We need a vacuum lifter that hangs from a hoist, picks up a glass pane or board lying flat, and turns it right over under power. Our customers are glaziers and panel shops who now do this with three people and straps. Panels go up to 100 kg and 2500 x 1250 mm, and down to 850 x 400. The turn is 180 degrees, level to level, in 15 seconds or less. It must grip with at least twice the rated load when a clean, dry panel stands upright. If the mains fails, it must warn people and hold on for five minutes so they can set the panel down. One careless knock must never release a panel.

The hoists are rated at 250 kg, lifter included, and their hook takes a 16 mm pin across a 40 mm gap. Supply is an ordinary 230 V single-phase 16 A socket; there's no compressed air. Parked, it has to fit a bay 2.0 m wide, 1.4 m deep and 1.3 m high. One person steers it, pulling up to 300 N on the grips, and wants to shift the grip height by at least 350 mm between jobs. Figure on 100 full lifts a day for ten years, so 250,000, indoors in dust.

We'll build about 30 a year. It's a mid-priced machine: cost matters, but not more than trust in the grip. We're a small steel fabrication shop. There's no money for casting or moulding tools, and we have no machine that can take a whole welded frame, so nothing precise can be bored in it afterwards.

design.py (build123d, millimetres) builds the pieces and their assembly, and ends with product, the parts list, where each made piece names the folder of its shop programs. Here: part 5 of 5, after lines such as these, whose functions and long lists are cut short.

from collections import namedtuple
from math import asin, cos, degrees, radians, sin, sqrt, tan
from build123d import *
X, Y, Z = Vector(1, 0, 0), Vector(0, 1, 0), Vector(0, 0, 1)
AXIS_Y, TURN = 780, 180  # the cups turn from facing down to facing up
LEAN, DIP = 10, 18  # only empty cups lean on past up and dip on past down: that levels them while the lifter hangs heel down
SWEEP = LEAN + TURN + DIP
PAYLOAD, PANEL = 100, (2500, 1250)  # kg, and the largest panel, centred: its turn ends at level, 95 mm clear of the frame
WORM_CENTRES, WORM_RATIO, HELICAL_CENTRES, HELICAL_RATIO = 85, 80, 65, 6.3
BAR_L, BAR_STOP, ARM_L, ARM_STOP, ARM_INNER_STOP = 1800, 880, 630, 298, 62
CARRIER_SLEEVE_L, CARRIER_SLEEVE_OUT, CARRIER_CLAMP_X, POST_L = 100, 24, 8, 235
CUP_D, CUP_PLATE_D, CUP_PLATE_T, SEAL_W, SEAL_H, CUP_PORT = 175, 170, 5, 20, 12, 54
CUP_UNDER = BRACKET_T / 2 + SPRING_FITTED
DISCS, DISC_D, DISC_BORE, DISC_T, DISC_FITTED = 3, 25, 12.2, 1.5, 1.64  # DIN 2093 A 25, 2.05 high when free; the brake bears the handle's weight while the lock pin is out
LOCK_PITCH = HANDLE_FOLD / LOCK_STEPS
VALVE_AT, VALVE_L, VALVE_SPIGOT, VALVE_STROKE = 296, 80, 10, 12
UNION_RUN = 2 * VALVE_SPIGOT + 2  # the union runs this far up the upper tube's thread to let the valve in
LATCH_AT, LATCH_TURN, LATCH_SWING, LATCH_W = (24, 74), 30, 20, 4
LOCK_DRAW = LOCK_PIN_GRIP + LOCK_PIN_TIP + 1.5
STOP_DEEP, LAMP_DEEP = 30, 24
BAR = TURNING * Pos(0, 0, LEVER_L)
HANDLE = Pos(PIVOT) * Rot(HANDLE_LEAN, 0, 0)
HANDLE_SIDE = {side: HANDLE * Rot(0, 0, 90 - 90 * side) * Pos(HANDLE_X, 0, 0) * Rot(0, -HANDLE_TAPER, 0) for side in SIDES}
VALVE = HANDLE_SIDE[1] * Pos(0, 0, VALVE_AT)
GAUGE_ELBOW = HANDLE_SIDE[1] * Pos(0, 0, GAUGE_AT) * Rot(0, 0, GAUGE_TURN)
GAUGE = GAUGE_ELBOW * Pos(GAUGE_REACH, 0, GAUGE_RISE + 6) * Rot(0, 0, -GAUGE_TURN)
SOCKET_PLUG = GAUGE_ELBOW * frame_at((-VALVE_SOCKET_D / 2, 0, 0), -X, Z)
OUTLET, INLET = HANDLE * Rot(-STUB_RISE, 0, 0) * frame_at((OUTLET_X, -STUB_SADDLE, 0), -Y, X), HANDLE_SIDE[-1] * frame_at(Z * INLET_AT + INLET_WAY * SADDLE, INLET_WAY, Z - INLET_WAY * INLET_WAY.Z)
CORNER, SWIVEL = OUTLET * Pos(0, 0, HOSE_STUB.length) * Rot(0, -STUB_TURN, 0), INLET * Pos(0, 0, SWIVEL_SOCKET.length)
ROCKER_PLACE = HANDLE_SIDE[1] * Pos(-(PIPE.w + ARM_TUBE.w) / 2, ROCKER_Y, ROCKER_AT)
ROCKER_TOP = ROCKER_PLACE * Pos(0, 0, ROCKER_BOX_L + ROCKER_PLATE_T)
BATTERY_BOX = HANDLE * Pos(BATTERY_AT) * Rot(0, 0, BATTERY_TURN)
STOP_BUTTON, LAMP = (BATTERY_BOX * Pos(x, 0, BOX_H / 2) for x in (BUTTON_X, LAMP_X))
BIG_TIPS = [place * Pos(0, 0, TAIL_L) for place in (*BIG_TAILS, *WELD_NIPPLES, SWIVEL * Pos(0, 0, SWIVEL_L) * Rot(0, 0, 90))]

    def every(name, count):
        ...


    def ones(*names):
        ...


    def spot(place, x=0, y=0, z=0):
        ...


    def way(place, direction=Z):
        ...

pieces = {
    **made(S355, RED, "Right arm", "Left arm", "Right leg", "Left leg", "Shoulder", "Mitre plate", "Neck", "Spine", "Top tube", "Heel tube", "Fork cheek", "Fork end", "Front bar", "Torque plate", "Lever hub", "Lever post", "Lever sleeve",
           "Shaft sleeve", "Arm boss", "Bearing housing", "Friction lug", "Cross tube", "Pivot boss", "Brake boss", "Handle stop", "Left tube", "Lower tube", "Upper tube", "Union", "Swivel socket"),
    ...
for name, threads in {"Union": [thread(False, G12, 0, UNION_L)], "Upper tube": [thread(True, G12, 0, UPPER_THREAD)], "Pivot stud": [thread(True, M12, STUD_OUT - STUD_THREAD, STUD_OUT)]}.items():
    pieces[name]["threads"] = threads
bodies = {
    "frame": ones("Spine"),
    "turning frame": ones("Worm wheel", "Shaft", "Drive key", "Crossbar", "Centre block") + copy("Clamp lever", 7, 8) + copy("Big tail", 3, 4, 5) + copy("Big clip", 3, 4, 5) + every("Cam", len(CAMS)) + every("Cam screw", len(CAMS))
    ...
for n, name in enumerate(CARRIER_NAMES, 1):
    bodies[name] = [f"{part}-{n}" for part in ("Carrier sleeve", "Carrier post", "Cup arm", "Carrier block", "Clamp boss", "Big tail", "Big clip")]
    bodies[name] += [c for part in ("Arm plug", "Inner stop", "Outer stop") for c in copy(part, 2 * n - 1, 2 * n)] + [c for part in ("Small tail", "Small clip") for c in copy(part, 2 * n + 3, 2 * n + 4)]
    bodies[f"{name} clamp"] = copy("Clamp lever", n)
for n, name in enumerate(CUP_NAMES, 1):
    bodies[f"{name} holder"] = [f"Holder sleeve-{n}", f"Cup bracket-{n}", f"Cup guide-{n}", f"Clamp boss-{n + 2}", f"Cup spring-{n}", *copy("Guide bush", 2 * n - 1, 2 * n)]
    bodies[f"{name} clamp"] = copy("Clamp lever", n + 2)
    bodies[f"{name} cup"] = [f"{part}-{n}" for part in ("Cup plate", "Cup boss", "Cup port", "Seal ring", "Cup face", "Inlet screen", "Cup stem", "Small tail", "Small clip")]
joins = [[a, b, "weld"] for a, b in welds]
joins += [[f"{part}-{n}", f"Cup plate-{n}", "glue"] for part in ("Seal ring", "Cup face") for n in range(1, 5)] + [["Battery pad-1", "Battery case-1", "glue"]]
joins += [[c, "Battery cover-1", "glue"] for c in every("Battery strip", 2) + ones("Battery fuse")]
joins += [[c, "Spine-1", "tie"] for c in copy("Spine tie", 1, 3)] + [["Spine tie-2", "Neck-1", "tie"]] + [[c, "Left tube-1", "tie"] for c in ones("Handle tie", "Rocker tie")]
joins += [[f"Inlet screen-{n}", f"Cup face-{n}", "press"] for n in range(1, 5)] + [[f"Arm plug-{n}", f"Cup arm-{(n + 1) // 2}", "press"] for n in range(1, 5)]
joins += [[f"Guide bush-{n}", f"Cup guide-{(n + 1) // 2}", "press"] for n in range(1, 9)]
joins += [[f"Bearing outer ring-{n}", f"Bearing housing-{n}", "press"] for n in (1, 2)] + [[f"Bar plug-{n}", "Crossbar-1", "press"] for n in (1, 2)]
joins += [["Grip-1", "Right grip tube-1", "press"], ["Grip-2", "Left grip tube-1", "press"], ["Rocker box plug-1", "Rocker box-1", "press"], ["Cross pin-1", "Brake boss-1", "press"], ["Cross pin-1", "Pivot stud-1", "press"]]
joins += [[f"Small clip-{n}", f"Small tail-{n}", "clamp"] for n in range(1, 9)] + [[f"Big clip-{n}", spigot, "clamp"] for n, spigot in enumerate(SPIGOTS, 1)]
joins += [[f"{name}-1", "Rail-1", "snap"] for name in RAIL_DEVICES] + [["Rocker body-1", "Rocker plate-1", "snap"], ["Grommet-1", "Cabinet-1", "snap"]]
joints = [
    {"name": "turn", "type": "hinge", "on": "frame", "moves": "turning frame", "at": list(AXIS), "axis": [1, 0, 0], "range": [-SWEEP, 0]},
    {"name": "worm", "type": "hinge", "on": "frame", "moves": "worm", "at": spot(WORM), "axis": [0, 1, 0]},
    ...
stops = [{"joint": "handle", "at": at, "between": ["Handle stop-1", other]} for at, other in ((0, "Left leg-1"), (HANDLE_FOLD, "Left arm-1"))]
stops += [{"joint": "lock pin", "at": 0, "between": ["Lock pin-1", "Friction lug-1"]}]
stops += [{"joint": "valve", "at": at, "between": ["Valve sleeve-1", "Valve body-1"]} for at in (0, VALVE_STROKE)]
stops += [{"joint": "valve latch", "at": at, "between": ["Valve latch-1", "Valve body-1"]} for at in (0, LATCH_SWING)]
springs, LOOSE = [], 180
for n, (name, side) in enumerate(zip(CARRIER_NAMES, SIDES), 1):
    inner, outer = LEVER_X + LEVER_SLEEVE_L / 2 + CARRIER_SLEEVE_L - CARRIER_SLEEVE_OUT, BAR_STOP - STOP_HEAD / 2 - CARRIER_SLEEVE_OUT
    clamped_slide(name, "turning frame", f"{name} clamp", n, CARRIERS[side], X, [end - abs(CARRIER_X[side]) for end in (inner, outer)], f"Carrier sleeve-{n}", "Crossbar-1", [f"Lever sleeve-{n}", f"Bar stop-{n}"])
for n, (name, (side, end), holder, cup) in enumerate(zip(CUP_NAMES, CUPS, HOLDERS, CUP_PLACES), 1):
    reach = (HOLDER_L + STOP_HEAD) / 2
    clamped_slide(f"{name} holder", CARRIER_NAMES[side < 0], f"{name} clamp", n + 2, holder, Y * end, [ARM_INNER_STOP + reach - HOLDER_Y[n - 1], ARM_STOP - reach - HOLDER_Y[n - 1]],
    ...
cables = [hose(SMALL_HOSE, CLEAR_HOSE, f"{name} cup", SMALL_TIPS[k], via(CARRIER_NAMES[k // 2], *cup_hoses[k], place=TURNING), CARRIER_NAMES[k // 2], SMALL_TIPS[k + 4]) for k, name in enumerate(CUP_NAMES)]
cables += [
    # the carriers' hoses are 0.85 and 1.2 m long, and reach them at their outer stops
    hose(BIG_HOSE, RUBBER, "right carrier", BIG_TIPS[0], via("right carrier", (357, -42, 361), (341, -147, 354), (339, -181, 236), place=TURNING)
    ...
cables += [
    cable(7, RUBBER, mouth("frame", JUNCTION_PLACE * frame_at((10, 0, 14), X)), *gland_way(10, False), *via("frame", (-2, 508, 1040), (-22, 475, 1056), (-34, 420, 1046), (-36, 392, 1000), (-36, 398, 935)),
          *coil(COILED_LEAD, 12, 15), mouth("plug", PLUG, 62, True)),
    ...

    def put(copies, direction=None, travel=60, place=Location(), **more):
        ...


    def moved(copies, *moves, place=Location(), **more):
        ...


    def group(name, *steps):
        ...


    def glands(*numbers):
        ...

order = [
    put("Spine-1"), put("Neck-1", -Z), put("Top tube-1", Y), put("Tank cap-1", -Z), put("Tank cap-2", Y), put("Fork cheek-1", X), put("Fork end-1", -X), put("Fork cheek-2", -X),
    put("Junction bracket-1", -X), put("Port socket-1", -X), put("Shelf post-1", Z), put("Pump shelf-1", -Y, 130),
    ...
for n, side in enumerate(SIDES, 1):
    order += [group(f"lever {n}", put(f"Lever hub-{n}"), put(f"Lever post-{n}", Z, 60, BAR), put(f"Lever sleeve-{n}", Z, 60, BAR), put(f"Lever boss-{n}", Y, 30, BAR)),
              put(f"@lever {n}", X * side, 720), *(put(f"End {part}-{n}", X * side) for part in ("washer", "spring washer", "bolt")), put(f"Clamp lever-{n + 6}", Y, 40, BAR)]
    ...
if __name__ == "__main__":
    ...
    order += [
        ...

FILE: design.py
        group("handle", put("Cross tube-1"), put("Pivot boss-1", X), put("Brake boss-1", -X), put("Hose stub-1", Z, 30, OUTLET), put("Stub corner-1", Z, 30, CORNER), put("Weld nipple-1", Z, 30, CORNER), put("Left tube-1", Z, 30, HANDLE_SIDE[-1]),
              put("Handle stop-1", -X), put("Swivel socket-1", Z, 30, INLET), put("Lower tube-1", Z, 30, VALVE), put("Valve socket-1", Z, 30, VALVE), put("Guard-1", -Y, 30, HANDLE), put("Upper tube-1", Y, 40, HANDLE),
              put("Left grip tube-1", Z, 40, HANDLE), put("Right grip tube-1", Z, 40, HANDLE), put("Rocker box-1", Y, 60, HANDLE), put("Rocker plate-1", -Y, 60, HANDLE), put("@battery box", Z, 180, HANDLE),
              moved("Union-1", -Z * 28, X * 60, place=VALVE), moved(ones("Valve body", "Valve sleeve", "Valve latch"), Z * (VALVE_SPIGOT + 1), X * 60, place=VALVE, aside={"Union-1": way(VALVE, Z * UNION_RUN)}),
              put("Gauge elbow-1", X, 30, GAUGE_ELBOW), put("Socket plug-1", Z, 30, SOCKET_PLUG), put(ones("Gauge case", "Gauge dial", "Gauge window"), Z, 30, GAUGE), *glands(11), put(ones("Rocker body", "Rocker"), Z, 40, ROCKER_TOP),
              moved("Rocker box plug-1", -Z * 13, -Y * 60, place=ROCKER_PLACE), put("Grip-1", X, 140), put("Grip-2", -X, 140),
              put(ones("Swivel body", "Swivel tail"), Z, 30, SWIVEL), *(put(f"Big clip-{n}", Z, 16, BIG_TIPS[n - 1]) for n in (9, 12)),
              put("Stop button-1", Z, 30, STOP_BUTTON), moved("Stop contacts-1", -Z * 10, Y * 50, place=STOP_BUTTON), put("Alarm lamp-1", Z, 40, LAMP), moved("Lamp nut-1", -Z * LAMP_DEEP, Y * 50, place=LAMP),
              *glands(12, 15), put(every("Battery strip", 2), Y, 50, BATTERY_BOX), put(ones("Battery", "Battery fuse"), Y, 50, BATTERY_BOX),
              moved("@battery case", Y * 32, Z * 190, place=BATTERY_BOX), put(every("Case screw", 4), Y, 20, BATTERY_BOX),
              put(ones("Handle tie", "Rocker tie"), in_place="tied"), put("Friction washer-1", -X)),
        moved("@handle", -Z * 32, -Y * 300), put("Pivot sleeve-1", X), put("Pivot washer-1", X), put("Pivot bolt-1", X),
        put("Pivot stud-1", -X, 80), put("Cross pin-1", -Y, 40), *(put(c, -X) for c in ("Friction washer-2", "Pressure plate-1", *every("Disc spring", DISCS), "Brake nut-1")),
        put(ones("Lock pin", "Lock ring"), -X), put("Lanyard eye-1", -X), put("Lanyard screw-1", -X),
    ]

    MOTOR_RPM, RATIO = 1370, WORM_RATIO * HELICAL_RATIO
    product = {
        "name": f"Vacuum panel turner, {PAYLOAD} kg, panels to {PANEL[0]} x {PANEL[1]} mm, {TURN} degrees",
        "yearly": 30,
        "pieces": pieces,
        "bodies": bodies,
        "joins": joins,
        "joints": joints,
        "stops": stops,
        "springs": springs,
        "couples": [{"follows": "worm", "drive": "turn", "ratio": WORM_RATIO, "between": ["Worm-1", "Worm wheel-1"], "unit": True},
                    {"follows": "rotor", "drive": "worm", "ratio": -HELICAL_RATIO, "between": ["Pinion-1", "Worm-1"], "unit": True}],
        # The motor gives 2.58 N m x 504 x 0.97 (helical) x 0.5 (worm) = 630 N m, half as much again for a start; the reducer sets both ratings.
        "drives": [{"joint": "turn", "by": ["Motor stator-1", "Motor rotor-1"], "rated": 550, "peak": 900, "speed": round(MOTOR_RPM * 6 / RATIO), "brake": True}],
        "tools": [{"on": "Crossbar-1", "at": spot(BAR, z=POST_L + CUP_UNDER + CUP_PLATE_T + SEAL_H), "payload_kg": PAYLOAD}],
        "stands": False,  # it works hanging from a hoist, and is parked standing on its skid
        "mounted": every("Fork cheek", 2),  # the hoist's hook takes the pin between these, and lets the frame swing
        "cables": cables,
        "order": order,
        "carries": [{"on": every("Seal ring", 4), "newtons": round(PAYLOAD * 9.81)}],
        "show": [{"move": {"lock pin": LOCK_DRAW, "left front clamp": LOOSE, "left rear clamp": LOOSE, "left carrier clamp": LOOSE, "right carrier clamp": LOOSE}, "seconds": 0.6},
                 {"move": {"handle": 2 * LOCK_PITCH, "left front holder": 165, "left rear holder": 165, "left carrier": 220, "right carrier": 180}, "seconds": 1},
                 {"move": {"lock pin": 0, "left front clamp": 0, "left rear clamp": 0, "left carrier clamp": 0, "right carrier clamp": 0, "valve latch": LATCH_SWING}, "seconds": 0.4},
                 {"move": {"valve": VALVE_STROKE}, "seconds": 0.3},
                 {"move": {"turn": -SWEEP}, "seconds": 2},
                 {"move": {"valve": 0}, "seconds": 0.3},
                 {"move": {"valve latch": 0}, "seconds": 0.2},
                 {"move": {"turn": -LEAN}, "seconds": 2}],
        "spec": {"grams": 100000, "size": [BAR_L, 1200, 1100], "volts": 230, "watts": 1200,
                 "loads": [{"joint": "handle", "newtons": 300}, {"joint": "turn", "newton_metres": 500}],  # the latter with the panel upright
                 # the pressure is a vacuum of 0.8 bar, and the shut valve also vents the cups
                 "flows": [{"of": "air", "bar": 0.8, "in": spot(BIG_TIPS[8], z=-5), "out": spot(BIG_TIPS[11], z=-5), "open": {"valve": 0}, "shut": {"valve latch": LATCH_SWING, "valve": VALVE_STROKE}, "bore": 5}]},
    }
